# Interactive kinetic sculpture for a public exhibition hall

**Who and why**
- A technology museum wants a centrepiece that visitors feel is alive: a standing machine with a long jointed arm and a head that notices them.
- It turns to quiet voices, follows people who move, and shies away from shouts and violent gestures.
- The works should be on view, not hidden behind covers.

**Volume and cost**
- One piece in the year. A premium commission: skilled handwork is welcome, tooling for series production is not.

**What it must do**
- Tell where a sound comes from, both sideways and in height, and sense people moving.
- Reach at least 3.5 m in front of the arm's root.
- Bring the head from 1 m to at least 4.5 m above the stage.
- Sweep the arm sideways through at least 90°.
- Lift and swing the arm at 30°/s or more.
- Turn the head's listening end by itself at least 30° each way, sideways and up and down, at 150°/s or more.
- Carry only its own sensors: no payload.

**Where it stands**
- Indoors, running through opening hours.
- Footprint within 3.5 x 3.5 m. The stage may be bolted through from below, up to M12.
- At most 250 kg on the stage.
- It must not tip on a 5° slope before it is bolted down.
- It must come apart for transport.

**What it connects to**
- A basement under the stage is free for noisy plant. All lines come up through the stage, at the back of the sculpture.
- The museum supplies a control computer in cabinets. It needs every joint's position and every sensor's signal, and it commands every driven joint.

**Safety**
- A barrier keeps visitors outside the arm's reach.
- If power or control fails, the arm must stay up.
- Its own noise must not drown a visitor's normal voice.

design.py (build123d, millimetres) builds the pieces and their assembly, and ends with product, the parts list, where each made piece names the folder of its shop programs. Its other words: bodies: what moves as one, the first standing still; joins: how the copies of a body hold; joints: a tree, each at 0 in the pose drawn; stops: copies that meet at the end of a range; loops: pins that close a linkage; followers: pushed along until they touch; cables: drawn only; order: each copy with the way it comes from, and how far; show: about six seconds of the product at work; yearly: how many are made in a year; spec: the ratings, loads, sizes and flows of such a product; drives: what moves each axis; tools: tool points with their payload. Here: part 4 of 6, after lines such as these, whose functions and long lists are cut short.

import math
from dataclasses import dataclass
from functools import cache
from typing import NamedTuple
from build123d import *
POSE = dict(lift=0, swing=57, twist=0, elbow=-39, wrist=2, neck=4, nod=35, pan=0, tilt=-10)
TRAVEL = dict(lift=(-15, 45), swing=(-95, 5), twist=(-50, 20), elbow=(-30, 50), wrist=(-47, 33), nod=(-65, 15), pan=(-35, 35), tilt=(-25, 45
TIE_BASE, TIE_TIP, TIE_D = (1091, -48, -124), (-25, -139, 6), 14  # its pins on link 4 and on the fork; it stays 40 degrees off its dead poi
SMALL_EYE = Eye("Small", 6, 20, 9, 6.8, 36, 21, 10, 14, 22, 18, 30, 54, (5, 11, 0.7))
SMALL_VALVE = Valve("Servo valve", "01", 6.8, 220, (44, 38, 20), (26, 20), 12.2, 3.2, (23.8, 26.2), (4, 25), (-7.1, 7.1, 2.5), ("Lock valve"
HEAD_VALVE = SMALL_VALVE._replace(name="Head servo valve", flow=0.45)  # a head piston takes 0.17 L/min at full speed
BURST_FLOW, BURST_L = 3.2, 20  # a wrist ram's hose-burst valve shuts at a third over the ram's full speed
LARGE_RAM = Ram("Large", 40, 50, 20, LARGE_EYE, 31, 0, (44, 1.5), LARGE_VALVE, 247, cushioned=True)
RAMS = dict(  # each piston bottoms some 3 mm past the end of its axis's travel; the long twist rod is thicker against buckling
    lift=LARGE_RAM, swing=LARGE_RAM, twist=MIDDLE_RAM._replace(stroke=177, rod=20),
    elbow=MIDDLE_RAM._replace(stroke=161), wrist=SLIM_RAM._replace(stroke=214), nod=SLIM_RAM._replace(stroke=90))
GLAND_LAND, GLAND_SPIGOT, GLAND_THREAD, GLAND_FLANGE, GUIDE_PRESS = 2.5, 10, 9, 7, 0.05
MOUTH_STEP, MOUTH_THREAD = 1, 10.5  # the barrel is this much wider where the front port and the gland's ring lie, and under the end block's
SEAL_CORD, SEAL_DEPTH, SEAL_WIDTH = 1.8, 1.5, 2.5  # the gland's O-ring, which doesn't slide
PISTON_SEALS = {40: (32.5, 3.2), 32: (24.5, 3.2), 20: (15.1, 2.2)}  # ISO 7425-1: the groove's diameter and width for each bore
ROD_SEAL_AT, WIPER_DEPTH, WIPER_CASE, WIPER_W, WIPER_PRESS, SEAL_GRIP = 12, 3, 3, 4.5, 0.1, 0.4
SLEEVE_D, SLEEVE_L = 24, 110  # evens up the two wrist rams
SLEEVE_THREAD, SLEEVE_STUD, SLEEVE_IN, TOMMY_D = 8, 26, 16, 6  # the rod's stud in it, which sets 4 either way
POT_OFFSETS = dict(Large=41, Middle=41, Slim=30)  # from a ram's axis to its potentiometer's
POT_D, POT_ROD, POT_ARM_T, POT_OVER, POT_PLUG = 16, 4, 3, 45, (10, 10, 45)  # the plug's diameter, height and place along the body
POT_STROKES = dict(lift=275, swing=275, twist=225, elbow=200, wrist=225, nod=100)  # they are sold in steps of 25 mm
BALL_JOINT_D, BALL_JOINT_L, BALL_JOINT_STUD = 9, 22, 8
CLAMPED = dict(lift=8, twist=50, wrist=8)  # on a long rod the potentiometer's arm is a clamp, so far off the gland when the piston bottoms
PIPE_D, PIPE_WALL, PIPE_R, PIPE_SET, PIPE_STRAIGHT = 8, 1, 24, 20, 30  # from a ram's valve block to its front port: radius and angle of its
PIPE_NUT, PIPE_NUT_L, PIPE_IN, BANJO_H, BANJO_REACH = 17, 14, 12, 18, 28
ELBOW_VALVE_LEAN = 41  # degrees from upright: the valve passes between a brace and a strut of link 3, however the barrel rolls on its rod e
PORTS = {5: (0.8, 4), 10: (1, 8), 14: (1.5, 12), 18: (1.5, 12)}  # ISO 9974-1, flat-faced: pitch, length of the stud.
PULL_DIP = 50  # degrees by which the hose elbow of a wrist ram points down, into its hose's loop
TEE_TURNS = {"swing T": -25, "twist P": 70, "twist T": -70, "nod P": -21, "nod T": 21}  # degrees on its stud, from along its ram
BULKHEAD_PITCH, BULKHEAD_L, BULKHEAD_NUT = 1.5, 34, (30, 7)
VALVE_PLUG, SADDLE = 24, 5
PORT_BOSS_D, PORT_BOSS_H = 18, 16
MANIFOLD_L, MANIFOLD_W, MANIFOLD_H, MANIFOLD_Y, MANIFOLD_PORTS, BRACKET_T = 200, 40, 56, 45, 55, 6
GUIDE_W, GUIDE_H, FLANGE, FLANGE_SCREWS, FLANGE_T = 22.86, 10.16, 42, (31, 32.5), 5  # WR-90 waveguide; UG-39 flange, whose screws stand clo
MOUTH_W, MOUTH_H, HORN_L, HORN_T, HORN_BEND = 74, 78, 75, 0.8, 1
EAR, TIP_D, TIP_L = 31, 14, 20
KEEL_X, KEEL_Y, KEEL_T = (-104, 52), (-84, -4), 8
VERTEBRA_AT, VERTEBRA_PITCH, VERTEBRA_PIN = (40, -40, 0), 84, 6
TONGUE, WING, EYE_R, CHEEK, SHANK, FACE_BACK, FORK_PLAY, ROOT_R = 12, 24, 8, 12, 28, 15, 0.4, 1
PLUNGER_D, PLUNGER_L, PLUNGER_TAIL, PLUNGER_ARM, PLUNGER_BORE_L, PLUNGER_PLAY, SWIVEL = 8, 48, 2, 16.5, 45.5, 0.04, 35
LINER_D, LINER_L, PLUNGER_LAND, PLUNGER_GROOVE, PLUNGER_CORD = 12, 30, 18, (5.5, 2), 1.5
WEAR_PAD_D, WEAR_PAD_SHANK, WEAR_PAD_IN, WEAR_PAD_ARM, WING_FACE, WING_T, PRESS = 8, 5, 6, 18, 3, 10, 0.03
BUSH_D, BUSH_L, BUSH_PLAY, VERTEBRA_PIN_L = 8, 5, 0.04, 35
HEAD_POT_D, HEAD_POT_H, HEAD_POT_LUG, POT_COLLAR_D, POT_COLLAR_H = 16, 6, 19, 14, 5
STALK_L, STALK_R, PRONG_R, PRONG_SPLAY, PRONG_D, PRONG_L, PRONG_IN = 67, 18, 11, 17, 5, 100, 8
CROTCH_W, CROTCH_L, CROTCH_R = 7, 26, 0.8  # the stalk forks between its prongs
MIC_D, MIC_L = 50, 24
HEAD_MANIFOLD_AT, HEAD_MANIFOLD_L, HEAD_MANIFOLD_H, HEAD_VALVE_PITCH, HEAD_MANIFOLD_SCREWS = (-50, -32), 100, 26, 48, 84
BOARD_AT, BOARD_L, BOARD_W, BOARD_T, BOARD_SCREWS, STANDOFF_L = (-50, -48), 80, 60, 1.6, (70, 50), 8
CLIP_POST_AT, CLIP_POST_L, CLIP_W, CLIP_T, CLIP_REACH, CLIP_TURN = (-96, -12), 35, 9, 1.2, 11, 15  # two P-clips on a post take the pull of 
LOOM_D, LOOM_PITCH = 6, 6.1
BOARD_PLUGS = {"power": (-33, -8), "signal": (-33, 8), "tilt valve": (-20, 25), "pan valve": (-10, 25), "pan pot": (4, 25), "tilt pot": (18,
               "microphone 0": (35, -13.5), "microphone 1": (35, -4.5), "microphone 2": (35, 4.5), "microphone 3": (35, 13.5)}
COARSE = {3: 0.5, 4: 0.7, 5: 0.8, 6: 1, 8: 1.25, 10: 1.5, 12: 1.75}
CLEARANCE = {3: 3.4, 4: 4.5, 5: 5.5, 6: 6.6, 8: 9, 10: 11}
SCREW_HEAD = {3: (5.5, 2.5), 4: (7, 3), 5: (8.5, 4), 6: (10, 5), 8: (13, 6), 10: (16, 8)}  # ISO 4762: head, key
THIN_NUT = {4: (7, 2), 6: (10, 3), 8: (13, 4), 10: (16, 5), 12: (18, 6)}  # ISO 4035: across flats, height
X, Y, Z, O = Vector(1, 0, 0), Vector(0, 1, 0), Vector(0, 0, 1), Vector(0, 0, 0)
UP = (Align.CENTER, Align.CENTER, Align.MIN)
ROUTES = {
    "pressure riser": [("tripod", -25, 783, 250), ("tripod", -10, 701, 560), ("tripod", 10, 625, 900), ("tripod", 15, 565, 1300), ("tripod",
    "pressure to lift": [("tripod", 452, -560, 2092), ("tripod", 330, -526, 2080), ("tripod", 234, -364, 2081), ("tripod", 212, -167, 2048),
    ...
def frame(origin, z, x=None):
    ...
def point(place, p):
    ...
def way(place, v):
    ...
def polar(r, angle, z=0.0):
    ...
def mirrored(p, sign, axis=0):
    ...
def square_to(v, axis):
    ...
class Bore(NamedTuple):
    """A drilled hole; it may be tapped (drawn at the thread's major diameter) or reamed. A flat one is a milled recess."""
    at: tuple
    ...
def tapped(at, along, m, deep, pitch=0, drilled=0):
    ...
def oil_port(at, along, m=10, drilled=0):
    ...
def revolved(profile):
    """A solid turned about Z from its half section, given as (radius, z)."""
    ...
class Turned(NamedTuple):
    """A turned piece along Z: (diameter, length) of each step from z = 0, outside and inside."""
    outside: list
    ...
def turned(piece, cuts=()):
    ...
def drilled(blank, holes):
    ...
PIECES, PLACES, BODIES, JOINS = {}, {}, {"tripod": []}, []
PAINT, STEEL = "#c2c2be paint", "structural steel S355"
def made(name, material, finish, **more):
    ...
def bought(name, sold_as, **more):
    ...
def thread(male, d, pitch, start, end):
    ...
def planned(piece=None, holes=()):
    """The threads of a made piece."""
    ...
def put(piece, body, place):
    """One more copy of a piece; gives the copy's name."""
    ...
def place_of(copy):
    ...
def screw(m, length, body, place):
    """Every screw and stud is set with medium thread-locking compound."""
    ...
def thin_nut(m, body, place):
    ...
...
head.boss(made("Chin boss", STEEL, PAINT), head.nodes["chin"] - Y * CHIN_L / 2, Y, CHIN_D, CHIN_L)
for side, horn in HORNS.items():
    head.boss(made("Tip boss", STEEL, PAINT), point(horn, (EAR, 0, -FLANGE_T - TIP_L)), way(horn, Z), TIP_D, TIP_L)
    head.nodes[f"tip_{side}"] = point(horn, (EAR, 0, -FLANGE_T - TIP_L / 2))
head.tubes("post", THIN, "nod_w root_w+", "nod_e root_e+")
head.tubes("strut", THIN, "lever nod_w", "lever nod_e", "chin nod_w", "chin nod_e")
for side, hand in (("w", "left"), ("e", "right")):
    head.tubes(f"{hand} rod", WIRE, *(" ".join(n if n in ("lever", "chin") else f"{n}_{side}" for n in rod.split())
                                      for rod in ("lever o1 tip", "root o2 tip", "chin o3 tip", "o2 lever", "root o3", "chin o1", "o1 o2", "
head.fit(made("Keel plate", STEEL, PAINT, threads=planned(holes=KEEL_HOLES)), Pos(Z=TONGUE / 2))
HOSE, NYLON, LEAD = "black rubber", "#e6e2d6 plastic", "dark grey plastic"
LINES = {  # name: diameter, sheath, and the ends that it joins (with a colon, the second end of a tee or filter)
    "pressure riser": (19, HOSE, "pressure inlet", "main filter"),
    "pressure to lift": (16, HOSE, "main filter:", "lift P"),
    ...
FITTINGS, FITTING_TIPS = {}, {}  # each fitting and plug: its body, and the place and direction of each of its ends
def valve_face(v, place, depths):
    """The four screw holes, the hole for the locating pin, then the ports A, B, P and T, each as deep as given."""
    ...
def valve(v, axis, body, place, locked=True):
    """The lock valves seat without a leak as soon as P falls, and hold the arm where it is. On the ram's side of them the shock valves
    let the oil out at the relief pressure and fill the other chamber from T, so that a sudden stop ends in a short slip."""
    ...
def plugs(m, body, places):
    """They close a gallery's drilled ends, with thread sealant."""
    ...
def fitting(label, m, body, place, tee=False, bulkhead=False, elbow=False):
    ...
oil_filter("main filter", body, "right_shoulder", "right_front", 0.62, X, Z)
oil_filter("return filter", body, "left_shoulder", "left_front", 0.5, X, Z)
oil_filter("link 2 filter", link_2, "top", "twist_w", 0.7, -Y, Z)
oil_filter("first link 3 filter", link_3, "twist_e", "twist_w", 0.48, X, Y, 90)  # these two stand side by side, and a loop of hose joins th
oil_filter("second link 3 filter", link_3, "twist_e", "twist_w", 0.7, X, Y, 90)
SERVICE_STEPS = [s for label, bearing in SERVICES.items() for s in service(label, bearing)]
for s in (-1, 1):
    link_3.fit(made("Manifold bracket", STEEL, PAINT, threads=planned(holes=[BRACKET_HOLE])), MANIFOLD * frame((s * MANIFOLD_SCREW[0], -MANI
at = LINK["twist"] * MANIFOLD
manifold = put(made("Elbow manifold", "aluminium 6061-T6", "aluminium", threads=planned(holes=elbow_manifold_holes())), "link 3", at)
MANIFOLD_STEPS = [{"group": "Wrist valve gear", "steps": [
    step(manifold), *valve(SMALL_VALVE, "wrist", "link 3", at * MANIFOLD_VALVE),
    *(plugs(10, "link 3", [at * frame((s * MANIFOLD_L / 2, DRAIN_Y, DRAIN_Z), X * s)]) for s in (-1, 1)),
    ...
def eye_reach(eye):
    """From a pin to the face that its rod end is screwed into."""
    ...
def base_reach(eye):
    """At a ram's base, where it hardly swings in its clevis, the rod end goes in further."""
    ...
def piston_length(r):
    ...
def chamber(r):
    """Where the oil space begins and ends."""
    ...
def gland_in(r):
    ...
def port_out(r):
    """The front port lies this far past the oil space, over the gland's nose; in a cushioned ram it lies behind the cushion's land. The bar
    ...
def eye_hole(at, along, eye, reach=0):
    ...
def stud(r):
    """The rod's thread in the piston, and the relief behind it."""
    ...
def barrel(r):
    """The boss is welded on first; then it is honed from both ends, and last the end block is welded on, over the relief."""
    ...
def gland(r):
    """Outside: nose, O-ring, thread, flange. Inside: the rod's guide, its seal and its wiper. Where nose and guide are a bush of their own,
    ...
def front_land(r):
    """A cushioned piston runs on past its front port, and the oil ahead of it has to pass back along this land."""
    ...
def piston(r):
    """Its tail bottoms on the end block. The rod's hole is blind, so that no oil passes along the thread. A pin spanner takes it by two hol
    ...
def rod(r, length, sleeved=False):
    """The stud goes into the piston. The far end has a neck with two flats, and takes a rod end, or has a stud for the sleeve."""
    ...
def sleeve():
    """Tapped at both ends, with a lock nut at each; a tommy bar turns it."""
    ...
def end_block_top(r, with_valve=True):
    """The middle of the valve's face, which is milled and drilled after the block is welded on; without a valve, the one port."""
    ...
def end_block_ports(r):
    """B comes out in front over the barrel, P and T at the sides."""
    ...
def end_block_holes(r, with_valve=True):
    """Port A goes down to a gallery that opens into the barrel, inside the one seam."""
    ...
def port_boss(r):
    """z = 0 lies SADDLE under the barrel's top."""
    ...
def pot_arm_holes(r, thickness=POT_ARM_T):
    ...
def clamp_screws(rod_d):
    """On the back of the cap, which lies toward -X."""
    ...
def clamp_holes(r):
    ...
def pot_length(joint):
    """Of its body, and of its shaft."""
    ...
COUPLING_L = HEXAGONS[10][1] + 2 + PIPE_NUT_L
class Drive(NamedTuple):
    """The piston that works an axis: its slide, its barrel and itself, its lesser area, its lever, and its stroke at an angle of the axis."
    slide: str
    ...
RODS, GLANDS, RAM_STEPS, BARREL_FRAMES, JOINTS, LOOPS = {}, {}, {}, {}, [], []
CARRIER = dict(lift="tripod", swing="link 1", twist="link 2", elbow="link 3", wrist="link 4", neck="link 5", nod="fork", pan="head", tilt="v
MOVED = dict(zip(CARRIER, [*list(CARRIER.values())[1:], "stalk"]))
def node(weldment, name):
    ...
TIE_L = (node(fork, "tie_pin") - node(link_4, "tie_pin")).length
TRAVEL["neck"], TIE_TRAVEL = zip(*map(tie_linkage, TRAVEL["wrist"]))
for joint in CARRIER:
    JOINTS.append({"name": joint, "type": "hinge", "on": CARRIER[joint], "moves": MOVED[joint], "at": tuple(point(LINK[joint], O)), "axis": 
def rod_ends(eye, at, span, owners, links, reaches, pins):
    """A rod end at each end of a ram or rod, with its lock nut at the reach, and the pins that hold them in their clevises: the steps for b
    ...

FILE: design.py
def front_pipe(r, name, body, coupling_at, boss_top):
    """A steel pipe joins the lock valve to the front port, so that no hose holds the arm up: the steps for its coupling, and for the rest."""
    steel, (pitch, stud_l) = dict(material="steel C45", finish="zinc steel"), PORTS[10]
    coupling = put(bought("Pipe coupling", f"stud coupling ISO 8434-1 L{PIPE_D}, M10x{pitch:g}, 315 bar, with cutting ring, nut and seal", threads=[thread(True, 10, pitch, O, Z * -stud_l)], **steel), body, coupling_at)
    line = put(made(f"{name} pipe", "stainless steel 304", "steel"), body, coupling_at * Pos(Z=COUPLING_L - PIPE_IN))
    banjo = put(bought("Banjo", f"banjo body ISO 8434-1 L{PIPE_D} for M10, 315 bar, with cutting ring, nut and two seals", **steel), body, boss_top * Rot(0, 0, 180))
    bolt = put(bought("Banjo bolt", f"hollow bolt M10x{pitch:g}", threads=[thread(True, 10, pitch, Z * -BANJO_H, Z * -(BANJO_H + stud_l))], **steel), body, boss_top * Pos(Z=BANJO_H))
    JOINS.extend([line, end, "crimp"] for end in (coupling, banjo))  # the cutting rings
    return step(coupling, travel=stud_l + 8), [step(line, travel=PIPE_IN + 4), step(banjo, -X, PIPE_IN + 4), step(bolt, travel=BANJO_H + stud_l + 4)]

def potentiometer(title, joint, still, moving, side, plug_turn, arm_z):
    """It hangs on two ball joints between an arm under the base's lock nut and one on the rod, so that barrel and rod can roll on their rod ends and it takes no side load."""
    r, length, pitch = RAMS[joint], pot_length(joint), COARSE[POT_ROD]
    line, base_z = side * Pos(X=POT_OFFSETS[r.name]), base_reach(r.eye)
    arm = made(f"{r.name} pot arm", STEEL, PAINT, threads=planned(holes=pot_arm_holes(r)))
    bought("Ball joint", f"in-line ball joint M{POT_ROD}, free of play, 15 degrees each way", material="steel C45", finish="zinc steel",
           threads=[thread(True, POT_ROD, pitch, O, Z * -BALL_JOINT_STUD), thread(False, POT_ROD, pitch, Z * BALL_JOINT_L, Z * (BALL_JOINT_L - BALL_JOINT_STUD - 2))])
    sold_as, case_at = f"linear potentiometer 5 kohm, {POT_STROKES[joint]} stroke, with plug", line * Pos(Z=base_z + BALL_JOINT_L) * Rot(0, 0, plug_turn)
    pot = [put(bought(f"Potentiometer {POT_STROKES[joint]}", sold_as, material="aluminium 6061-T6", finish="aluminium", threads=[thread(True, POT_ROD, pitch, O, Z * -BALL_JOINT_STUD)]), still, case_at),
           put(bought(f"Potentiometer rod {POT_STROKES[joint]}", sold_as, material="stainless steel 304", finish="steel", threads=[thread(True, POT_ROD, pitch, Z * length, Z * (length - BALL_JOINT_STUD - 2))]),
               moving, line * Pos(Z=arm_z - BALL_JOINT_L + BALL_JOINT_STUD - length))]
    FITTING_TIPS[f"{joint} pot"] = still, [(point(case_at, (POT_D / 2 + POT_PLUG[1], 0, POT_PLUG[2])), way(case_at, X))]
    steps = [step(put(arm, still, side * Pos(Z=base_z - POT_ARM_T)), -Z, 20), step(put("Ball joint", still, line * Pos(Z=base_z)), travel=12),
             step(thin_nut(POT_ROD, still, line * Pos(Z=base_z - POT_ARM_T - THIN_NUT[POT_ROD][1])), -Z, 10),
             step(pot, travel=12), step(put("Ball joint", moving, line * frame(Z * arm_z, -Z)), -Z, 12)]
    if joint not in CLAMPED:
        return [*steps, step(put(arm, moving, side * Pos(Z=arm_z)), travel=20), step(thin_nut(POT_ROD, moving, line * Pos(Z=arm_z + POT_ARM_T)), travel=10)]
    on = side * Pos(Z=arm_z)
    halves = [put(made(f"Pot clamp {r.rod}", STEEL, "dark grey paint", threads=planned(holes=clamp_holes(r))), moving, on), put(made(f"Clamp cap {r.rod}", STEEL, "dark grey paint"), moving, on * Rot(0, 0, 180))]
    JOINS.extend([half, f"{title} rod-1", "clamp"] for half in halves)
    return [*steps, step(halves[0], travel=12), step(halves[1], X, 20), step([screw(4, 25, moving, on * frame(p, -X)) for p in clamp_screws(r.rod)], travel=30)]


def ram(title, joint, base, tip, valve_side, pot_side=None, plug_turn=0, with_valve=True, sleeved=False, pins=(1, 1), piped_last=False):
    """Valve and potentiometer stand at these angles round the barrel, from X. Where the lattice is too tight to pass them, the pipe, the valve and the tees are screwed on last."""
    r = RAMS[joint]
    name, eye, axis = title.lower(), r.eye, way(LINK[joint], Z)
    still, moving, at = f"{name} barrel", f"{name} rod", frame(base, tip - base, axis)
    local_base, local_tip = (point(LINK[joint].inverse(), p) for p in (base, tip))

    def line(angle):
        return local_tip.rotate(Axis.Z, angle) - local_base

    def span(angle):
        return line(angle).length

    spans = [span(angle) for angle in (TRAVEL[joint][0], 0, TRAVEL[joint][1])]
    sways = [line(0).get_signed_angle(line(angle), Z) for angle in range(TRAVEL[joint][0], TRAVEL[joint][1] + 1)]
    start, end = chamber(r)
    arms = [POT_ARM_T * (pot_side is not None), POT_ARM_T * (pot_side is not None and joint not in CLAMPED)]  # under the two lock nuts
    outside = eye_reach(eye) + arms[1] + (SLEEVE_L + SLEEVE_STUD - SLEEVE_IN) * sleeved  # from the rod's neck to its pin
    rod_l = round((spans[0] + spans[2]) / 2 - outside - end + r.stroke / 2)
    front = spans[1] - outside
    piston_z, gland_end = front - rod_l - piston_length(r), end + gland_in(r) + GLAND_FLANGE
    RODS[f"{title} rod"], GLANDS[f"Gland {r.bore}x{r.rod}"] = (r, rod_l, sleeved), r

    # The barrel: the boss is welded on, the bore is honed, the cushion ring is dropped in, and the end block is welded on last.
    top, family = at * Rot(0, 0, valve_side - 90), r.name
    BARREL_FRAMES[still], own = top, family if r is LARGE_RAM else joint.capitalize()
    tube = put(made(f"{own} barrel", STEEL, "black paint", threads=planned(barrel(r))), still, top * Pos(Z=start))
    boss = put(made(f"{family} port boss", STEEL, PAINT, threads=planned(port_boss(r))), still, top * frame((0, r.od / 2 - SADDLE, end + port_out(r)), Y, Z))
    rings = [put(made("Cushion ring", STEEL, "steel"), still, top * Pos(Z=start))] if r.cushioned else []
    on, boss_top, later = top * Pos(Z=base_reach(eye)), place_of(boss) * Pos(Z=SADDLE + PORT_BOSS_H), []
    closing = put(made(f"{family} {'valve' if with_valve else 'end'} block", STEEL, PAINT, threads=planned(holes=end_block_holes(r, with_valve))), still, on)
    welding = [step(tube), step(boss, travel=20), *(step(copy, -Z, 20) for copy in (*rings, closing))]
    JOINS.extend([copy, tube, "weld"] for copy in (boss, closing))
    if with_valve:
        ports = end_block_ports(r)
        coupling, piping = front_pipe(r, own, still, on * ports["B"], boss_top)
        tees = [fitting(f"{name} {port}", r.valve.tee, still, on * ports[port] * Rot(0, 0, TEE_TURNS.get(f"{name} {port}", 0)), True) for port in "PT"]
        piping += [*valve(r.valve, name, still, on * end_block_top(r)), *tees]
        piping, later = ([coupling], piping) if piped_last else ([coupling, *piping], [])
    else:  # its lock valve lies beyond the elbow, so a valve at the port holds the head if the hose between them fails
        sold_as = f"hose-burst valve M10x1, 350 bar, shuts at {BURST_FLOW:g} L/min out of the ram, with seal"
        threads = [thread(True, 10, PORTS[10][0], O, Z * -PORTS[10][1]), *planned(holes=[oil_port(Z * BURST_L, -Z)])]
        dip = Rot(0, 0, math.copysign(PULL_DIP, 180 - valve_side))
        piping = [step(put(bought("Burst valve", sold_as, material="steel C45", finish="zinc steel", threads=threads), still, boss_top), travel=16),
                  fitting(f"{name} front", 10, still, boss_top * Pos(Z=BURST_L) * dip, elbow=True), fitting(f"{name} rear", 10, still, on * end_block_top(r, False))]

    # Piston, rod and gland.
    plug = put(made(f"{family} piston", "phosphor bronze", "bronze", threads=planned(piston(r))), moving, at * Pos(Z=piston_z))
    shaft = put(made(f"{title} rod", "hardened shaft steel", "chrome", threads=planned(rod(r, rod_l, sleeved))), moving, at * Pos(Z=front - rod_l - sum(stud(r))))
    head_piece = put(made(f"Gland {r.bore}x{r.rod}", "phosphor bronze", "bronze", threads=planned(gland(r))), still, at * Pos(Z=gland_end - gland(r).length))
    guides = [put(made("Guide bush", "phosphor bronze", "bronze"), still, at * Pos(Z=end))] if r.bushed else []
    slipper = dict(material="rubber NBR", finish="dark grey plastic")
    seals = [put(bought(f"Piston seal {r.bore}", f"piston seal ISO 7425-1 for a bore of {r.bore}: low-friction slipper on a nitrile ring", **slipper), moving, at * Pos(Z=front - rod_l - front_land(r) - PISTON_SEALS[r.bore][1])),
             o_ring(r.bore + MOUTH_STEP - 2 * SEAL_DEPTH, SEAL_CORD, still, at * Pos(Z=end + r.nose + GLAND_LAND + SEAL_WIDTH / 2)),
             put(bought(f"Rod seal {r.rod}", f"rod seal ISO 7425-2 for a rod of {r.rod}: low-friction slipper in a nitrile ring", **slipper), still, at * Pos(Z=end + r.nose + ROD_SEAL_AT)),
             put(bought(f"Rod wiper {r.rod}", f"steel-cased wiper {r.rod}x{r.rod + 2 * WIPER_DEPTH}x{WIPER_CASE}/{WIPER_W}", material="rubber NBR", finish="black rubber"), still, at * Pos(Z=gland_end - WIPER_W))]
    JOINS.extend([copy, head_piece, "press"] for copy in (seals[3], *guides))
    steps = [*welding, {"group": f"{title} piston", "steps": [step(plug), step(seals[0], -Z, 30), step(shaft, travel=30)]}, {"put": [f"@{title} piston"], "from": tuple(way(at, Z)), "travel": r.stroke + 90},
             {"group": f"{title} gland", "steps": [step(head_piece), *(step(copy, -Z, 25) for copy in (*seals[1:3], *guides)), step(seals[3], Z, 15)]},
             {"put": [f"@{title} gland"], "from": tuple(way(at, Z)), "travel": spans[1] - end + 20}]
    if sleeved:
        on = at * Pos(Z=front + SLEEVE_STUD - SLEEVE_IN)
        steps += [step(thin_nut(SLEEVE_THREAD, moving, on * Pos(Z=-THIN_NUT[SLEEVE_THREAD][1])), travel=30),
                  step(put(made("Adjusting sleeve", "aluminium 6061-T6", "aluminium", threads=planned(sleeve())), moving, on), travel=25)]
    if pot_side is not None:
        steps += potentiometer(title, joint, still, moving, at * Rot(0, 0, pot_side), plug_turn, gland_end + CLAMPED[joint] + piston_z - start if joint in CLAMPED else front)
    screwing, pinning = rod_ends(eye, at, spans[1], (still, moving), (CARRIER[joint], MOVED[joint]), (base_reach(eye) - arms[0], eye_reach(eye)), pins)
    RAM_STEPS[title] = [{"group": f"{title} ram", "steps": steps + screwing + piping}, bring(f"@{title} ram", at), *pinning[0], *later], pinning[1]

    JOINTS.append({"name": f"{name} ram pin", "type": "hinge", "on": CARRIER[joint], "moves": still, "at": tuple(base), "axis": tuple(axis), "range": (min(sways) - 0.5, max(sways) + 0.5)})
    JOINTS.append({"name": f"{name} ram", "type": "slide", "on": still, "moves": moving, "at": tuple(base), "axis": tuple(way(at, Z)), "range": sorted(s - spans[1] for s in spans[::2])})  # inside the stroke's ends
    LOOPS.append({"between": [moving, MOVED[joint]], "at": tuple(tip), "axis": tuple(axis)})
    return Drive(f"{name} ram", [tube, plug], math.pi * (r.bore ** 2 - r.rod ** 2) / 4, math.hypot(local_tip.X, local_tip.Y), lambda angle: span(angle) - spans[1])


DRIVES = dict(
    lift=ram("Lift", "lift", node(body, "lift_anchor_pin"), node(link_1, "lever_pin"), 270, 180),
    swing=ram("Swing", "swing", node(link_1, "swing_anchor_pin"), node(link_2, "lever_pin"), 180, 0, pins=(1, -1)),
    twist=ram("Twist", "twist", node(link_2, "twist_anchor_pin"), node(link_3, "lever_pin"), 0, 180, piped_last=True),
    elbow=ram("Elbow", "elbow", node(link_3, "elbow_anchor_pin"), node(link_4, "lever_pin"), 270 - ELBOW_VALVE_LEAN, -ELBOW_VALVE_LEAN),
    wrist=ram("Right wrist", "wrist", node(link_4, "right_wrist_anchor_pin"), node(link_5, "lever_e_pin"), 90, 180, with_valve=False, sleeved=True),
    nod=ram("Nod", "nod", node(fork, "anchor_pin"), node(head, "head_lever_pin"), 270, 0))
ram("Left wrist", "wrist", node(link_4, "left_wrist_anchor_pin"), node(link_5, "lever_w_pin"), 270, with_valve=False)


def tie_rod():
    """It crosses link 5, and turns the fork the same way as the wrist turns."""
    length = round(TIE_L - 2 * eye_reach(SMALL_EYE), 1)
    return Turned([(TIE_D, length)], holes=[eye_hole(O, Z, SMALL_EYE), eye_hole(Z * length, -Z, SMALL_EYE)])


base, tip, axis = node(link_4, "tie_pin"), node(fork, "tie_pin"), way(LINK["wrist"], Z)
at = frame(base, tip - base, axis)
tie = put(made("Tie rod", "aluminium 6061-T6", "aluminium", threads=planned(tie_rod())), "tie rod", at * Pos(Z=(TIE_L - tie_rod().length) / 2))
screwing, pinning = rod_ends(SMALL_EYE, at, TIE_L, ("tie rod", "tie rod"), ("link 4", "fork"), [eye_reach(SMALL_EYE)] * 2, (-1, 1))
RAM_STEPS["Tie"] = [{"group": "Tie", "steps": [step(tie), *screwing]}, bring("@Tie", at), *pinning[0]], pinning[1]
JOINTS.append({"name": "tie rod pin", "type": "hinge", "on": "link 4", "moves": "tie rod", "at": tuple(base), "axis": tuple(axis), "range": TIE_TRAVEL})
LOOPS.append({"between": ["tie rod", "fork"], "at": tuple(tip), "axis": tuple(axis)})


# ---------------------------------------------------------------- vertebrae and microphones
# A vertebra's frame: X forward; its tongue turns about Y at the origin, its fork carries the next piece about Z.


def tongue_outline():
    """The eye and the two wings that carry the wear pads, seen along Y."""
    with BuildSketch() as outline:
        Circle(EYE_R)
        with Locations((WING_FACE, 0)):
            RectangleRounded(WING_T, 2 * WING, 1.5, align=(Align.MIN, Align.CENTER))
    return outline.sketch


def vertebra_casting():
    face, waist, tongue = VERTEBRA_PITCH - FACE_BACK, KEEL_X[1] - VERTEBRA_AT[0], tongue_outline()
    with BuildPart() as part:
        with BuildSketch(Plane.XZ):  # seen along the tongue's pin
            with BuildLine():
                Polyline((10, WING - 3), (10, 3 - WING))
                RadiusArc((10, 3 - WING), (30, -CHEEK), 24)
                Polyline((30, -CHEEK), (VERTEBRA_PITCH + EYE_R + 1, -CHEEK), (VERTEBRA_PITCH + EYE_R + 1, CHEEK), (30, CHEEK))
                RadiusArc((30, CHEEK), (10, WING - 3), 24)
            make_face()
            add(tongue)
            with Locations((face, 0)):
                RectangleRounded(2 * FACE_BACK, TONGUE + FORK_PLAY, ROOT_R, align=(Align.MIN, Align.CENTER), mode=Mode.SUBTRACT)
        extrude(amount=SHANK + 1, both=True)
        with BuildSketch() as plan:  # seen along the fork's pin
            half = [(-EYE_R - 1, TONGUE / 2), (waist + 1, TONGUE / 2), (waist + 7, SHANK), (face, SHANK), (face, EYE_R), (VERTEBRA_PITCH, EYE_R)]
            Polygon(*((x, -y) for x, y in half), *half[::-1], align=None)
            fillet([v for v in plan.vertices() if abs(v.Y) > SHANK - 0.1], 3)
            fillet([v for v in plan.vertices() if abs(v.Y) < EYE_R + 0.1 and waist < v.X < VERTEBRA_PITCH - 1], ROOT_R)
            with Locations((VERTEBRA_PITCH, 0)):
                Circle(EYE_R)
        extrude(amount=WING + 1, both=True, mode=Mode.INTERSECT)
    return part.part


TONGUE_HOLES = [Bore((0, TONGUE / 2, 0), (0, -1, 0), VERTEBRA_PIN - PRESS, TONGUE + 2, reamed=True),
                *(Bore((WING_FACE, 0, s * WEAR_PAD_ARM), (1, 0, 0), WEAR_PAD_SHANK, WEAR_PAD_IN + 0.5, reamed=True) for s in (-1, 1))]


def wear_pad():
    return Turned([(WEAR_PAD_SHANK + PRESS, WEAR_PAD_IN), (WEAR_PAD_D, WING_FACE + WEAR_PAD_D / 2)])


def make_wear_pad():
    """Its nose is half a cylinder along X, which lies on the piston's flat end in a line."""
    blank, length = turned(wear_pad()), wear_pad().length
    with BuildPart() as part:
        with BuildSketch(Plane.YZ):
            with Locations((0, length - WEAR_PAD_D / 2)):
                Circle(WEAR_PAD_D / 2)
                Rectangle(WEAR_PAD_D, length, align=(Align.CENTER, Align.MAX))
        extrude(amount=WEAR_PAD_D, both=True)
        add(blank, mode=Mode.INTERSECT)
    return part.part


def wear_pads(casting, body):
    """Two hardened pads, pressed into a casting's wings with their noses along its pin."""
    pads = [put(made("Wear pad", "stainless steel 420", "steel"), body, place_of(casting) * frame((WING_FACE + WEAR_PAD_IN, 0, s * WEAR_PAD_ARM), -X, Y)) for s in (-1, 1)]
    JOINS.extend([pad, casting, "press"] for pad in pads)
    return pads


def vertebra_holes():
    face = VERTEBRA_PITCH - FACE_BACK
    holes = [*TONGUE_HOLES, Bore((VERTEBRA_PITCH, 0, CHEEK), (0, 0, -1), BUSH_D - PRESS, 2 * CHEEK + 2, reamed=True), tapped((VERTEBRA_PITCH - HEAD_POT_LUG, 0, CHEEK), -Z, 3, 7.5)]
    for s in (-1, 1):
        holes += [Bore((face, s * PLUNGER_ARM, 0), (-1, 0, 0), LINER_D, LINER_L + 0.5, reamed=True), Bore((face, s * PLUNGER_ARM, 0), (-1, 0, 0), PLUNGER_D + 1, PLUNGER_BORE_L),
                  tapped((face - PLUNGER_BORE_L + 4, s * SHANK, 0), Y * -s, 5, 5.5, drilled=SHANK - PLUNGER_ARM)]
    return holes


def prong(k):
    """Z along the k-th prong, from the stalk's end."""
    return Rot(90 * k, 0, 0) * frame((STALK_L, PRONG_R, 0), polar(1, PRONG_SPLAY), Z)


def prong_rod():
    return Turned([(PRONG_D, PRONG_L)], threads=[(True, PRONG_D, COARSE[PRONG_D], a, b) for a, b in ((0, PRONG_IN + 1), (PRONG_L, PRONG_L - PRONG_IN - 1))])


def stalk_crotch(beyond=1):
    """The two crossed notches between the prongs, run on past the stalk's end."""
    half = [(STALK_L, CROTCH_W / 2), (STALK_L + beyond, CROTCH_W / 2)]
    with BuildPart() as part:
        with BuildSketch(*(Plane.XY.rotated((turn, 0, 0)) for turn in (45, -45))) as notch:
            Polygon((STALK_L - CROTCH_L, 0), *((x, -y) for x, y in half), *half[::-1], align=None)
            fillet(notch.vertices().sort_by(Axis.X)[0], CROTCH_R)
        extrude(amount=STALK_R, both=True)
    return part.part


def stalk_casting():
    tongue, crotch = tongue_outline(), stalk_crotch()
    with BuildPart() as part:
        with BuildSketch(Plane.XZ):
            add(tongue)
        extrude(amount=TONGUE / 2, both=True)
        for x, r in ((10, TONGUE / 2 - 0.5), (STALK_L, STALK_R)):
            with BuildSketch(Plane.YZ.offset(x)):
                RectangleRounded(r * math.sqrt(2) + 2, r * math.sqrt(2) + 2, r / 4 + 2, rotation=45)
        loft()
        add(crotch, mode=Mode.SUBTRACT)
    return part.part


def stalk_holes():
    return [*TONGUE_HOLES, *(tapped(point(prong(k), Z), way(prong(k), -Z), PRONG_D, PRONG_IN + 2.5) for k in range(4))]


def plunger():
    """A ground pin with a flat end, which the pad's nose pushes straight along its axis at every angle. Its tail bottoms in the bore; its seal never leaves the liner."""
    d = PLUNGER_D - PLUNGER_PLAY
    return Turned([(PLUNGER_D / 2, PLUNGER_TAIL), (d, PLUNGER_LAND), PLUNGER_GROOVE, (d, PLUNGER_L - PLUNGER_TAIL - PLUNGER_LAND - PLUNGER_GROOVE[1])])


def liner():
    """It still holds half of the piston at full stroke."""
    return Turned([(LINER_D + PRESS, LINER_L)], [(PLUNGER_D, LINER_L)], sealed=(PLUNGER_D,))


def plunger_tip(side, angle):
    """The centres of the two noses lie in line with the pin, so both plungers stay in touch at every angle."""
    return -WEAR_PAD_D / 2 - side * WEAR_PAD_ARM * math.sin(math.radians(angle))


def make_microphone():
    with BuildPart() as part:
        with BuildSketch(Plane.XZ):
            r = MIC_D / 2
            Polygon((0, 0), (9, 0), (r - 4, 8), (r - 4, MIC_L - 6), (r, MIC_L - 6), (r, MIC_L), (r - 3, MIC_L), (r - 4, MIC_L - 1.5), (9, MIC_L - 1.5), (8, MIC_L + 1), (0, MIC_L + 1), align=None)
        revolve(axis=Axis.Z)
        Cylinder(PRONG_D / 2, PRONG_IN + 1.5, align=UP, mode=Mode.SUBTRACT)
        with Locations((0, 0, MIC_L - 1.5)), PolarLocations(15, 8):  # sound holes
            Cylinder(1.5, 4, mode=Mode.SUBTRACT)
    return part.part


made("Vertebra", "aluminium A356", "aluminium", threads=planned(holes=vertebra_holes()))
VERTEBRA_STEPS, SPINE, PADS, PUSHERS, FOLLOWERS, STOPS = {}, {}, {}, {}, [], []
for joint, at in VERTEBRAE.items():
    owner, pivot, pushers = CARRIER[joint], at * Pos(X=VERTEBRA_PITCH), []
    SPINE[owner] = put("Vertebra", owner, at)
    PADS[owner] = wear_pads(SPINE[owner], owner)
    bushes = [put(bought("Bronze bush", "sintered bronze bush 6x8x5", material="sintered bronze", finish="bronze"), owner, pivot * frame(Z * s * (CHEEK - BUSH_L), Z * s)) for s in (-1, 1)]
    JOINS.extend([bush, SPINE[owner], "press"] for bush in bushes)
    VERTEBRA_STEPS[joint] = [step(SPINE[owner]), step(PADS[owner], travel=10), *(step(bush, travel=10) for bush in bushes)]
    for side, s in (("a", 1), ("b", -1)):
        tip = plunger_tip(s, POSE[joint])
        on, name = pivot * frame((tip - PLUNGER_L, s * PLUNGER_ARM, 0), X, Z), f"{joint} piston {side}"
        pusher = put(made("Miniature piston", "stainless steel 420", "steel"), name, on)
        mouth = pivot * frame((-FACE_BACK, s * PLUNGER_ARM, 0), -X)
        guide = put(made("Piston liner", "phosphor bronze", "bronze"), owner, mouth)
        JOINS.append([guide, SPINE[owner], "press"])  # with retaining compound, which seals it
        packing = o_ring(PLUNGER_GROOVE[0], PLUNGER_CORD, name, on * Pos(Z=PLUNGER_TAIL + PLUNGER_LAND + PLUNGER_GROOVE[1] / 2))
        VERTEBRA_STEPS[joint] += [step(guide, -Z, LINER_L + 5), {"group": name, "steps": [step(pusher), step(packing, -Z, PLUNGER_L / 2)]}, {"put": ["@" + name], "from": tuple(way(at, X)), "travel": PLUNGER_L + 5},
                                  fitting(name, 5, owner, at * frame((VERTEBRA_PITCH - FACE_BACK - PLUNGER_BORE_L + 4, s * SHANK, 0), Y * s))]
        ends = [plunger_tip(-1, end * SWIVEL) - tip for end in (-1, 1)]
        JOINTS.append({"name": name, "type": "slide", "on": owner, "moves": name, "at": tuple(point(on, O)), "axis": tuple(way(at, X)), "range": ends})
        pushers.append(pusher)
    PUSHERS[joint] = pushers
    STOPS.append({"joint": f"{joint} piston b", "at": ends[0], "between": [pushers[1], SPINE[owner]]})
    DRIVES[joint] = Drive(f"{joint} piston b", [guide, pushers[1]], math.pi * PLUNGER_D ** 2 / 4, WEAR_PAD_ARM,
                          lambda angle, drawn=POSE[joint]: plunger_tip(-1, drawn + angle) - plunger_tip(-1, drawn))

SPINE["stalk"] = put(made("Microphone stalk", "aluminium A356", "aluminium", threads=planned(holes=stalk_holes())), "stalk", LINK["tilt"] * Rot(90, 0, 0))
PADS["stalk"] = wear_pads(SPINE["stalk"], "stalk")
for joint, (a, b) in PUSHERS.items():
    under_a, under_b = PADS[MOVED[joint]]
    FOLLOWERS += [{"joint": joint, "between": [under_b, b], "toward": -1}, {"joint": f"{joint} piston a", "between": [a, under_a], "toward": 1}]
STALK_STEPS = [step(SPINE["stalk"]), step(PADS["stalk"], travel=10)]
for k in range(4):
    at = place_of(SPINE["stalk"]) * prong(k)
    STALK_STEPS += [step(put(made("Prong", "stainless steel 303", "steel", threads=planned(prong_rod())), "stalk", at * Pos(Z=-PRONG_IN)), travel=20),
                    step(put(bought("Microphone", "dynamic microphone capsule 50 mm, 600 ohm, with lead", material="aluminium 6061-T6", finish="#f2f2ee paint", grams=45,
                                    threads=[thread(False, PRONG_D, COARSE[PRONG_D], O, Z * (PRONG_IN + 1.5))]), "stalk", at * Pos(Z=PRONG_L - 2 * PRONG_IN)), travel=20)]
    FITTING_TIPS[f"microphone {k}"] = "stalk", [(point(at, (6, 0, PRONG_L - 2 * PRONG_IN)), way(at, -Z))]

POT_COLLAR_HOLE = tapped((0, POT_COLLAR_D / 2, HEAD_POT_H + 0.2 + POT_COLLAR_H / 2), -Y, 3, POT_COLLAR_D / 2 - 2, drilled=POT_COLLAR_D / 2)
PIVOT_STEPS = {}

for joint in ("pan", "tilt"):
    at, sold_as = LINK[joint] * Rot(0, 0, -POSE[joint]), "hollow-shaft potentiometer 5 kohm, with a 6 mm collar for a set screw, and a fixing lug"
    pin = put(bought("Vertebra pin", f"ISO2338 {VERTEBRA_PIN}x{VERTEBRA_PIN_L}"), MOVED[joint], at * Pos(Z=-CHEEK))
    pot = [put(bought("Head potentiometer body", sold_as, material="PBT-GF30", finish="black plastic"), CARRIER[joint], at * Pos(Z=CHEEK)),
           put(bought("Head potentiometer rotor", sold_as, material="brass C360", finish="brass", threads=planned(holes=[POT_COLLAR_HOLE])), MOVED[joint], at * Pos(Z=CHEEK))]
    grub = put(bought("Set screw M3x4", "ISO4026 M3x4"), MOVED[joint], place_of(pot[1]) * frame(POT_COLLAR_HOLE.at, Y))
    JOINS.append([pin, SPINE[MOVED[joint]], "press"])
    PIVOT_STEPS[joint] = [step(pin, travel=40), step(pot, travel=16), step(screw(3, 6, CARRIER[joint], at * Pos(-HEAD_POT_LUG, 0, CHEEK + 2)), travel=15), step(grub, travel=10)]
    FITTING_TIPS[f"{joint} pot"] = CARRIER[joint], [(point(at, polar(EYE_R, 135, CHEEK + 3)), way(at, polar(1, 135)))]


# ---------------------------------------------------------------- head valves, amplifier, radars

def head_valve_faces():
    return [frame((s * HEAD_VALVE_PITCH / 2, 0, 0), -Z, X) for s in (-1, 1)]


def head_manifold_holes():
    """The valves hang under z = 0; ports A and B come out on top, P and T at the rear end. Their galleries are drilled from both ends and plugged in front."""
    half, side, mid = HEAD_MANIFOLD_L / 2, SMALL_VALVE.circle / 2, HEAD_MANIFOLD_H / 2
    holes = []
    for face in head_valve_faces():
        holes += valve_face(SMALL_VALVE, face, [HEAD_MANIFOLD_H - 4] * 2 + [mid + 1] * 2)
        holes += [tapped(point(face, X * s * side) + Z * HEAD_MANIFOLD_H, -Z, 5, 5.5) for s in (-1, 1)]
    for s in (-1, 1):
        holes += [*(tapped((end * half, s * side, mid), X * -end, 5, 6.5, drilled=half + 0.5) for end in (-1, 1)),
                  tapped((s * HEAD_MANIFOLD_SCREWS / 2, MANIFOLD_W / 2, HEAD_MANIFOLD_H - 6), -Y, 4, 18.5)]
    return holes


keel_face = TONGUE / 2 + KEEL_T
at = LINK["nod"] * frame((HEAD_MANIFOLD_AT[0], HEAD_MANIFOLD_AT[1] - HEAD_MANIFOLD_H, keel_face + MANIFOLD_W / 2), Y, X)
manifold = put(made("Head manifold", "aluminium 6061-T6", "aluminium", threads=planned(holes=head_manifold_holes())), "head", at)
steps = [step(manifold)]
for joint, face in zip(("tilt", "pan"), head_valve_faces()):
    steps += valve(HEAD_VALVE, joint, "head", at * face, locked=False)
    steps += [fitting(f"{joint} {port}", 5, "head", at * Pos(point(face, O) + X * s * SMALL_VALVE.circle / 2 + Z * HEAD_MANIFOLD_H)) for port, s in (("a", 1), ("b", -1))]
steps += [fitting(f"head {port}", 5, "head", at * frame((-HEAD_MANIFOLD_L / 2, s * SMALL_VALVE.circle / 2, HEAD_MANIFOLD_H / 2), -X)) for port, s in (("P", -1), ("T", 1))]
steps.append(plugs(5, "head", [at * frame((HEAD_MANIFOLD_L / 2, s * SMALL_VALVE.circle / 2, HEAD_MANIFOLD_H / 2), X) for s in (-1, 1)]))
board_at = LINK["nod"] * frame((*BOARD_AT, TONGUE / 2), -Z, X)
for name, m, length in (("Standoff", 3, STANDOFF_L), ("Clip post", 4, CLIP_POST_L)):
    bought(name, f"hexagon standoff M{m}x{length}, male and female", material="brass C360", finish="brass", threads=[thread(True, m, COARSE[m], O, Z * -2 * m), thread(False, m, COARSE[m], Z * length, Z * (length - 2 * m))])
standoffs = [put("Standoff", "head", board_at * Pos(p)) for p in board_screws()]
post_at = LINK["nod"] * frame((*CLIP_POST_AT, TONGUE / 2), -Z, X)
bought("Loom clip", f"rubber-lined P-clip for a cable of {LOOM_D} mm, hole for M4", material="stainless steel 304", finish="black rubber")
clips_at = post_at * Pos(Z=CLIP_POST_L + CLIP_T) * Rot(0, 0, 180 + CLIP_TURN)  # they lie back to back, so the two loops hang in planes of their own
CLIP_STEPS = [step(put("Clip post", "head", post_at), travel=12), step(put("Loom clip", "head", clips_at * Rot(0, 180, 0)), -Z, 12), step(put("Loom clip", "head", clips_at), travel=12),
              step(screw(4, 10, "head", post_at * Pos(Z=CLIP_POST_L + 2 * CLIP_T)), travel=15)]
dowels = [put(bought("Keel dowel", "ISO2338 8x20"), "head", LINK["nod"] * Pos(p - Z * TONGUE / 2)) for p in KEEL_DOWELS]
JOINS.extend([dowel, "Keel plate-1", "press"] for dowel in dowels)
spine_screw = LINK["nod"] * frame(Vector(VERTEBRA_AT) - Z * TONGUE / 2, -Z)
HEAD_STEPS = [step(dowels, -Z, 15), step(standoffs, travel=12), {"group": "Head valve gear", "steps": steps}, bring("@Head valve gear", at),
              step([screw(4, 25, "head", at * frame((s * HEAD_MANIFOLD_SCREWS / 2, MANIFOLD_W / 2 + KEEL_T, HEAD_MANIFOLD_H - 6), Y)) for s in (-1, 1)], travel=28),
              step(put(made("Microphone amplifier", "FR4", "green"), "head", board_at * Pos(Z=STANDOFF_L)), travel=15),
              step([screw(3, 6, "head", board_at * Pos(p + Z * (STANDOFF_L + BOARD_T))) for p in board_screws()], travel=12), *CLIP_STEPS,
              {"group": "Stalk", "steps": STALK_STEPS},
              {"group": "Second vertebra", "steps": [*VERTEBRA_STEPS["tilt"], {"put": ["@Stalk"], "from": tuple(way(LINK["tilt"], X)), "travel": 40}, *PIVOT_STEPS["tilt"]]},
              {"group": "Spine", "steps": [*VERTEBRA_STEPS["pan"], {"put": ["@Second vertebra"], "from": tuple(way(LINK["pan"], X)), "travel": 40}, *PIVOT_STEPS["pan"]]},
              bring("@Spine", LINK["nod"]), step(put(bought("Washer M5", "ISO7089 M5"), "head", spine_screw), travel=10), step(screw(5, 25, "head", spine_screw * Pos(Z=1)), travel=30)]


for lead, at in BOARD_PLUGS.items():
    FITTING_TIPS[f"board {lead}"] = "head", [(point(board_at, (*at, STANDOFF_L + BOARD_T)), way(board_at, Z))]


def make_microphone_amplifier():
    with BuildPart() as part:
        with BuildSketch():
            RectangleRounded(BOARD_L, BOARD_W, 3)
            with Locations(board_screws()):
                Circle(1.6, mode=Mode.SUBTRACT)
        extrude(amount=BOARD_T)
    return part.part


def flange_screws():
    return [Vector(sx * FLANGE_SCREWS[0] / 2, sy * FLANGE_SCREWS[1] / 2) for sx in (-1, 1) for sy in (-1, 1)]


FLANGE_HOLES = [tapped(p + Z * FLANGE_T, -Z, 4, FLANGE_T + 2) for p in (*flange_screws(), X * EAR)]


def horn_flange_outline():
    with BuildSketch() as outline:
        RectangleRounded(FLANGE, FLANGE, 3)
        with Locations((EAR / 2, 0)):
            SlotCenterToCenter(EAR, TIP_D)
        Rectangle(GUIDE_W, GUIDE_H, mode=Mode.SUBTRACT)
    return outline.sketch


def horn_walls():
    """The fold between the top and the side wall of a horn half (a point, its direction, its angle),
    and for each wall its outward normal and its inner face's corners: two at the fold, two at the seam."""
    throat, mouth = Vector(GUIDE_W / 2, GUIDE_H / 2, 0), Vector(MOUTH_W / 2, MOUTH_H / 2, HORN_L)
    fold = (mouth - throat).normalized()
    normals = [Vector(0, HORN_L, throat.Y - mouth.Y).normalized(), Vector(HORN_L, 0, throat.X - mouth.X).normalized()]
    angle = normals[0].get_angle(normals[1])
    setback, walls = HORN_BEND * math.tan(math.radians(angle / 2)), []
    for axis, normal in enumerate(normals):
        across = square_to(mirrored(mouth, -1, axis) - mouth, fold)
        near = [p + across * setback - fold * (across.Z * setback / fold.Z) for p in (throat, mouth)]
        walls.append((normal, across, [*near, mirrored(mouth, -1, axis), mirrored(throat, -1, axis)]))
    return throat + walls[0][1] * setback - normals[0] * HORN_BEND, fold, angle, walls


def make_horn_half():
    centre, fold, angle, walls = horn_walls()
    start, end = max((w[2][0] - centre).dot(fold) for w in walls), min((w[2][1] - centre).dot(fold) for w in walls)
    with BuildPart() as part:
        for normal, _, corners in walls:
            extrude(Face(Wire.make_polygon(corners)), HORN_T, dir=normal)
        strip = [centre + fold * s + walls[0][0] * r for s, r in ((start, HORN_BEND), (end, HORN_BEND), (end, HORN_BEND + HORN_T), (start, HORN_BEND + HORN_T))]
        revolve(Face(Wire.make_polygon(strip)), Axis(centre, walls[0][0].cross(walls[1][0])), angle)
    return part.part


def make_radar_unit():
    """Gunn source and mixer in WR-90 waveguide; its flange lies at z = 0."""
    with BuildPart() as part:
        with BuildSketch():
            RectangleRounded(FLANGE, FLANGE, 3)
            with Locations(flange_screws()):
                Circle(CLEARANCE[4] / 2, mode=Mode.SUBTRACT)
        extrude(amount=-5)
        with Locations((0, 0, -42)):
            Box(32, 22, 37, align=UP)
        with Locations((-16, 0, -31)):  # the mixer's arm
            Box(40, 22, 20, align=(Align.MAX, Align.CENTER, Align.CENTER))
        chamfer(part.edges().filter_by(Axis.X).filter_by_position(Axis.X, -56, -20), 1)
        with Locations((-23, 0, -31)):  # its flange, and the seam between the two cavities
            Box(3, 25, 24)
        with Locations((0, 0, -15)):
            Box(36, 24, 3)
        with Locations((-42, 0, -21)):  # tuning plug
            Cylinder(5, 1, align=UP)
        with Locations((0, 0, -24)):  # diode caps and their terminals
            Cylinder(5, 44, rotation=(90, 0, 0))
            Cylinder(1.5, 52, rotation=(90, 0, 0))
        Box(GUIDE_W, GUIDE_H, 60, mode=Mode.SUBTRACT)
    return part.part


for side, horn in HORNS.items():
    at, lift = LINK["nod"] * horn, HORN_T / 2
    flange = put(made("Horn flange", "brass C260", "#e2d9b4 paint", threads=planned(holes=FLANGE_HOLES)), "head", at * Pos(Z=-FLANGE_T))
    halves = [put(made("Horn half", "brass C260", "#e2d9b4 paint"), "head", at * Pos(Z=lift) * Rot(0, 0, turn)) for turn in (0, 180)]
    JOINS.extend([[halves[0], flange, "solder"], [halves[1], flange, "solder"], [halves[1], halves[0], "solder"]])
    unit = put(bought("Radar unit", "X-band Doppler radar module, Gunn diode 8 V 150 mA, UG-39 flange", material="aluminium 6061-T6", finish="aluminium", grams=110), "head", at * Pos(Z=-FLANGE_T))
    screws = [screw(4, 10, "head", at * frame(p - Z * (FLANGE_T + 5), -Z)) for p in flange_screws()]
    name = f"{'Left' if side == 'w' else 'Right'} radar"
    HEAD_STEPS += [{"group": name, "steps": [step(flange), *(step(half, (1, 1, 0), 60) for half in halves), step(unit, -Z, 20), step(screws, travel=55)]},
                   {"put": ["@" + name], "from": tuple(way(at, Z)), "travel": 100}, step(screw(4, 25, "head", at * frame((EAR, 0, -FLANGE_T - TIP_L), -Z)), travel=30)]
    FITTING_TIPS[f"radar {side}"] = "head", [(point(at, (16, 0, -FLANGE_T - 36)), way(at, X))]


def socket_screw(m, length):
    head_d, key = SCREW_HEAD[m]
    with BuildPart() as part:
        Cylinder(head_d / 2, m, align=UP)
        chamfer(part.edges().sort_by(Axis.Z)[-1], m / 10)
        with Locations((0, 0, -length)):
            Cylinder(m / 2, length, align=UP)
        with BuildSketch(Plane.XY.offset(m)):
            RegularPolygon(key / 2, 6, major_radius=False)
        extrude(amount=-0.55 * m, mode=Mode.SUBTRACT)
    return part.part


def lock_nut(m):
    flats, height = THIN_NUT.get(m, BULKHEAD_NUT)
    with BuildPart() as part:
        with BuildSketch():
            RegularPolygon(flats / 2, 6, major_radius=False)
            Circle(m / 2, mode=Mode.SUBTRACT)
        extrude(amount=height)
    return part.part


def seal_ring(d, cord):
    with BuildPart() as part:
        Torus((d + cord) / 2, cord / 2)
    return part.part


def set_screw(m, length):
    with BuildPart() as part:
        Cylinder(m / 2, length, align=(Align.CENTER, Align.CENTER, Align.MAX))
        with BuildSketch():
            RegularPolygon(m / 4, 6, major_radius=False)
        extrude(amount=-m / 2, mode=Mode.SUBTRACT)
    return part.part


def make_head_potentiometer_body():
    with BuildPart() as part:
        with BuildSketch():
            with Locations((-HEAD_POT_LUG / 2, 0)):
                SlotCenterToCenter(HEAD_POT_LUG, 7)
            with Locations((-HEAD_POT_LUG, 0)):
                Circle(CLEARANCE[3] / 2, mode=Mode.SUBTRACT)
        extrude(amount=2)
        Cylinder(HEAD_POT_D / 2, HEAD_POT_H, align=UP)
        Cylinder(VERTEBRA_PIN / 2 + 1.55, HEAD_POT_H, align=UP, mode=Mode.SUBTRACT)
    return part.part


def make_head_potentiometer_rotor():
    bore, sleeve_r, under, top = (VERTEBRA_PIN + BUSH_PLAY) / 2, VERTEBRA_PIN / 2 + 1.5, HEAD_POT_H + 0.2, HEAD_POT_H + 0.2 + POT_COLLAR_H
    return drilled(revolved([(bore, 0.5), (sleeve_r, 0.5), (sleeve_r, under), (POT_COLLAR_D / 2, under), (POT_COLLAR_D / 2, top), (bore, top)]), [POT_COLLAR_HOLE])


def standoff(m, length):
    with BuildPart() as part:
        with BuildSketch():
            RegularPolygon(SCREW_HEAD[m][0] / 2, 6, major_radius=False)
        extrude(amount=length)
        Cylinder(m / 2, 4 * m, align=Align.CENTER)
        with Locations((0, 0, length - 2 * m)):
            Cylinder(m / 2, 2 * m, align=UP, mode=Mode.SUBTRACT)
    return part.part


def make_standoff():
    return standoff(3, STANDOFF_L)


def make_clip_post():
    return standoff(4, CLIP_POST_L)


CLIP_EYE = Vector(CLIP_REACH, 0, LOOM_D / 2 + CLIP_T)


def make_loom_clip():
    """Its two ends lie on z = 0, drawn as one tab; the loom runs through its eye along Y."""
    with BuildPart() as part:
        with BuildSketch(Plane.XZ):
            with Locations((-CLIP_W / 2, 0)):
                Rectangle(CLIP_REACH + CLIP_W / 2, CLIP_T, align=Align.MIN)
            with Locations((CLIP_EYE.X, CLIP_EYE.Z)):
                Circle(CLIP_EYE.Z)
                Circle(LOOM_D / 2, mode=Mode.SUBTRACT)
        extrude(amount=CLIP_W / 2, both=True)
        Cylinder(CLEARANCE[4] / 2, CLIP_T, align=UP, mode=Mode.SUBTRACT)
    return part.part


# ---------------------------------------------------------------- hoses and cables

FRAMES = {**{w.body: w.place for w in (body, link_1, link_2, link_3, link_4, link_5, fork, head)}, **BARREL_FRAMES, "vertebra": LINK["pan"], "stalk": LINK["tilt"]}
LOOMS = dict(  # what its outer cables go to, and the point or tie of its way at which each of them leaves it
    power=("valve", dict(lift=7, swing=11, twist=13, elbow=17, wrist=18, nod=25)),
    signal=("pot", dict(lift=7, swing=10, twist=12, elbow=15, wrist=18, nod=23)))


def tail(name):
    owner, tips = FITTING_TIPS[name.rstrip(":")]
    return owner, *tips[name.endswith(":")]


def spots(where, *at):
    """Body, place and direction of a route's point, which has no direction of its own, or of a loop's ties."""
    if where not in CARRIER:
        return [(where, point(FRAMES[where], at), None)]
    z, *ties = at
    return [(owner, point(LINK[where], (x, y, z)), way(LINK[where], polar(1, heading))) for owner, (x, y, heading) in zip((CARRIER[where], MOVED[where]), ties)]


def course(name, start, end):
    """Body, place and direction of each point on a line's way."""
    path = [start, *(spot for entry in ROUTES.get(name, ()) for spot in spots(*entry)), (*end[:2], -end[2])]
    legs = [(b[1] - a[1]).normalized() for a, b in zip(path, path[1:])]
    return [(owner, p, (legs[k - 1] + legs[k]).normalized() if heading is None else heading) for k, (owner, p, heading) in enumerate(path)]


def strand(path, k):
    """The k-th of the six cables that lie round the loom's middle one."""
    side, last, laid = X, Z, []
    for owner, p, heading in path:
        side, last = side - (last + heading) * side.dot(heading) / (1 + last.dot(heading)), heading  # it turns with the loom, and does not twist
        laid.append((owner, p + side.rotate(Axis(O, heading), 60 * k) * LOOM_PITCH, heading))
    return laid


def cable(d, finish, path):
    return {"d": d, "finish": finish, "through": [[owner, tuple(p), tuple(heading)] for owner, p, heading in path]}


def cables():
    laid = [cable(d, finish, course(name, tail(a), tail(b))) for name, (d, finish, a, b) in LINES.items()]
    for name, (served, branches) in LOOMS.items():
        loom = course(f"{name} loom", tail(f"{name} socket"), tail(f"board {name}"))
        laid.append(cable(LOOM_D, HOSE, loom))
        for k, (axis, last) in enumerate(branches.items()):
            shared = strand(loom[:last + 1], k)
            laid.append(cable(LOOM_D, HOSE, shared[:-1] + course(f"{axis} {served} cable", shared[-1], tail(f"{axis} {served}"))))
    return laid


# ---------------------------------------------------------------- the pieces

@cache
def make_foot():
    return turned(foot())


@cache
def make_leg_boss():
    return turned(leg_boss())


@cache
def make_screw_m10x30():
    return socket_screw(10, 30)


@cache
def make_leg_pad():
    return turned(leg_pad())


@cache
def make_screw_m10x65():
    return socket_screw(10, 65)


def make_left_leg_chord_1():
    return strut("Left leg chord 1")


def make_left_leg_chord_2():
    return strut("Left leg chord 2")


def make_left_leg_chord_3():
    return strut("Left leg chord 3")


def make_left_leg_chord_4():
    return strut("Left leg chord 4")


def make_left_leg_chord_5():
    return strut("Left leg chord 5")


def make_left_leg_chord_6():
    return strut("Left leg chord 6")


def make_left_leg_chord_7():
    return strut("Left leg chord 7")


def make_left_leg_chord_8():
    return strut("Left leg chord 8")


def make_left_leg_chord_9():
    return strut("Left leg chord 9")


def make_left_leg_chord_10():
    return strut("Left leg chord 10")


def make_left_leg_chord_11():
    return strut("Left leg chord 11")


def make_left_leg_chord_12():
    return strut("Left leg chord 12")


def make_left_leg_strut_1():
    return strut("Left leg strut 1")


def make_left_leg_strut_2():
    return strut("Left leg strut 2")


def make_left_leg_strut_3():
    return strut("Left leg strut 3")


def make_left_leg_rung_1():
    return strut("Left leg rung 1")


def make_left_leg_rung_2():
    return strut("Left leg rung 2")


def make_left_leg_rung_3():
    return strut("Left leg rung 3")


def make_left_leg_rung_4():
    return strut("Left leg rung 4")


def make_left_leg_rung_5():
    return strut("Left leg rung 5")


def make_left_leg_rung_6():
    return strut("Left leg rung 6")


def make_left_leg_rung_7():
    return strut("Left leg rung 7")


def make_left_leg_rung_8():
    return strut("Left leg rung 8")


def make_left_leg_rung_9():
    return strut("Left leg rung 9")


def make_left_leg_brace_1():
    return strut("Left leg brace 1")


def make_left_leg_brace_2():
    return strut("Left leg brace 2")


def make_left_leg_brace_3():
    return strut("Left leg brace 3")


def make_left_leg_brace_4():
    return strut("Left leg brace 4")


def make_left_leg_brace_5():
    return strut("Left leg brace 5")


def make_left_leg_brace_6():
    return strut("Left leg brace 6")


def make_right_leg_chord_1():
    return strut("Right leg chord 1")


def make_right_leg_chord_2():
    return strut("Right leg chord 2")


def make_right_leg_chord_3():
    return strut("Right leg chord 3")


def make_right_leg_chord_4():
    return strut("Right leg chord 4")


def make_right_leg_chord_5():
    return strut("Right leg chord 5")


def make_right_leg_chord_6():
    return strut("Right leg chord 6")


def make_right_leg_chord_7():
    return strut("Right leg chord 7")


def make_right_leg_chord_8():
    return strut("Right leg chord 8")


def make_right_leg_chord_9():
    return strut("Right leg chord 9")


def make_right_leg_chord_10():
    return strut("Right leg chord 10")


def make_right_leg_chord_11():
    return strut("Right leg chord 11")


def make_right_leg_chord_12():
    return strut("Right leg chord 12")


def make_right_leg_strut_1():
    return strut("Right leg strut 1")


def make_right_leg_strut_2():
    return strut("Right leg strut 2")


def make_right_leg_strut_3():
    return strut("Right leg strut 3")


def make_right_leg_rung_1():
    return strut("Right leg rung 1")


def make_right_leg_rung_2():
    return strut("Right leg rung 2")


def make_right_leg_rung_3():
    return strut("Right leg rung 3")


def make_right_leg_rung_4():
    return strut("Right leg rung 4")


def make_right_leg_rung_5():
    return strut("Right leg rung 5")
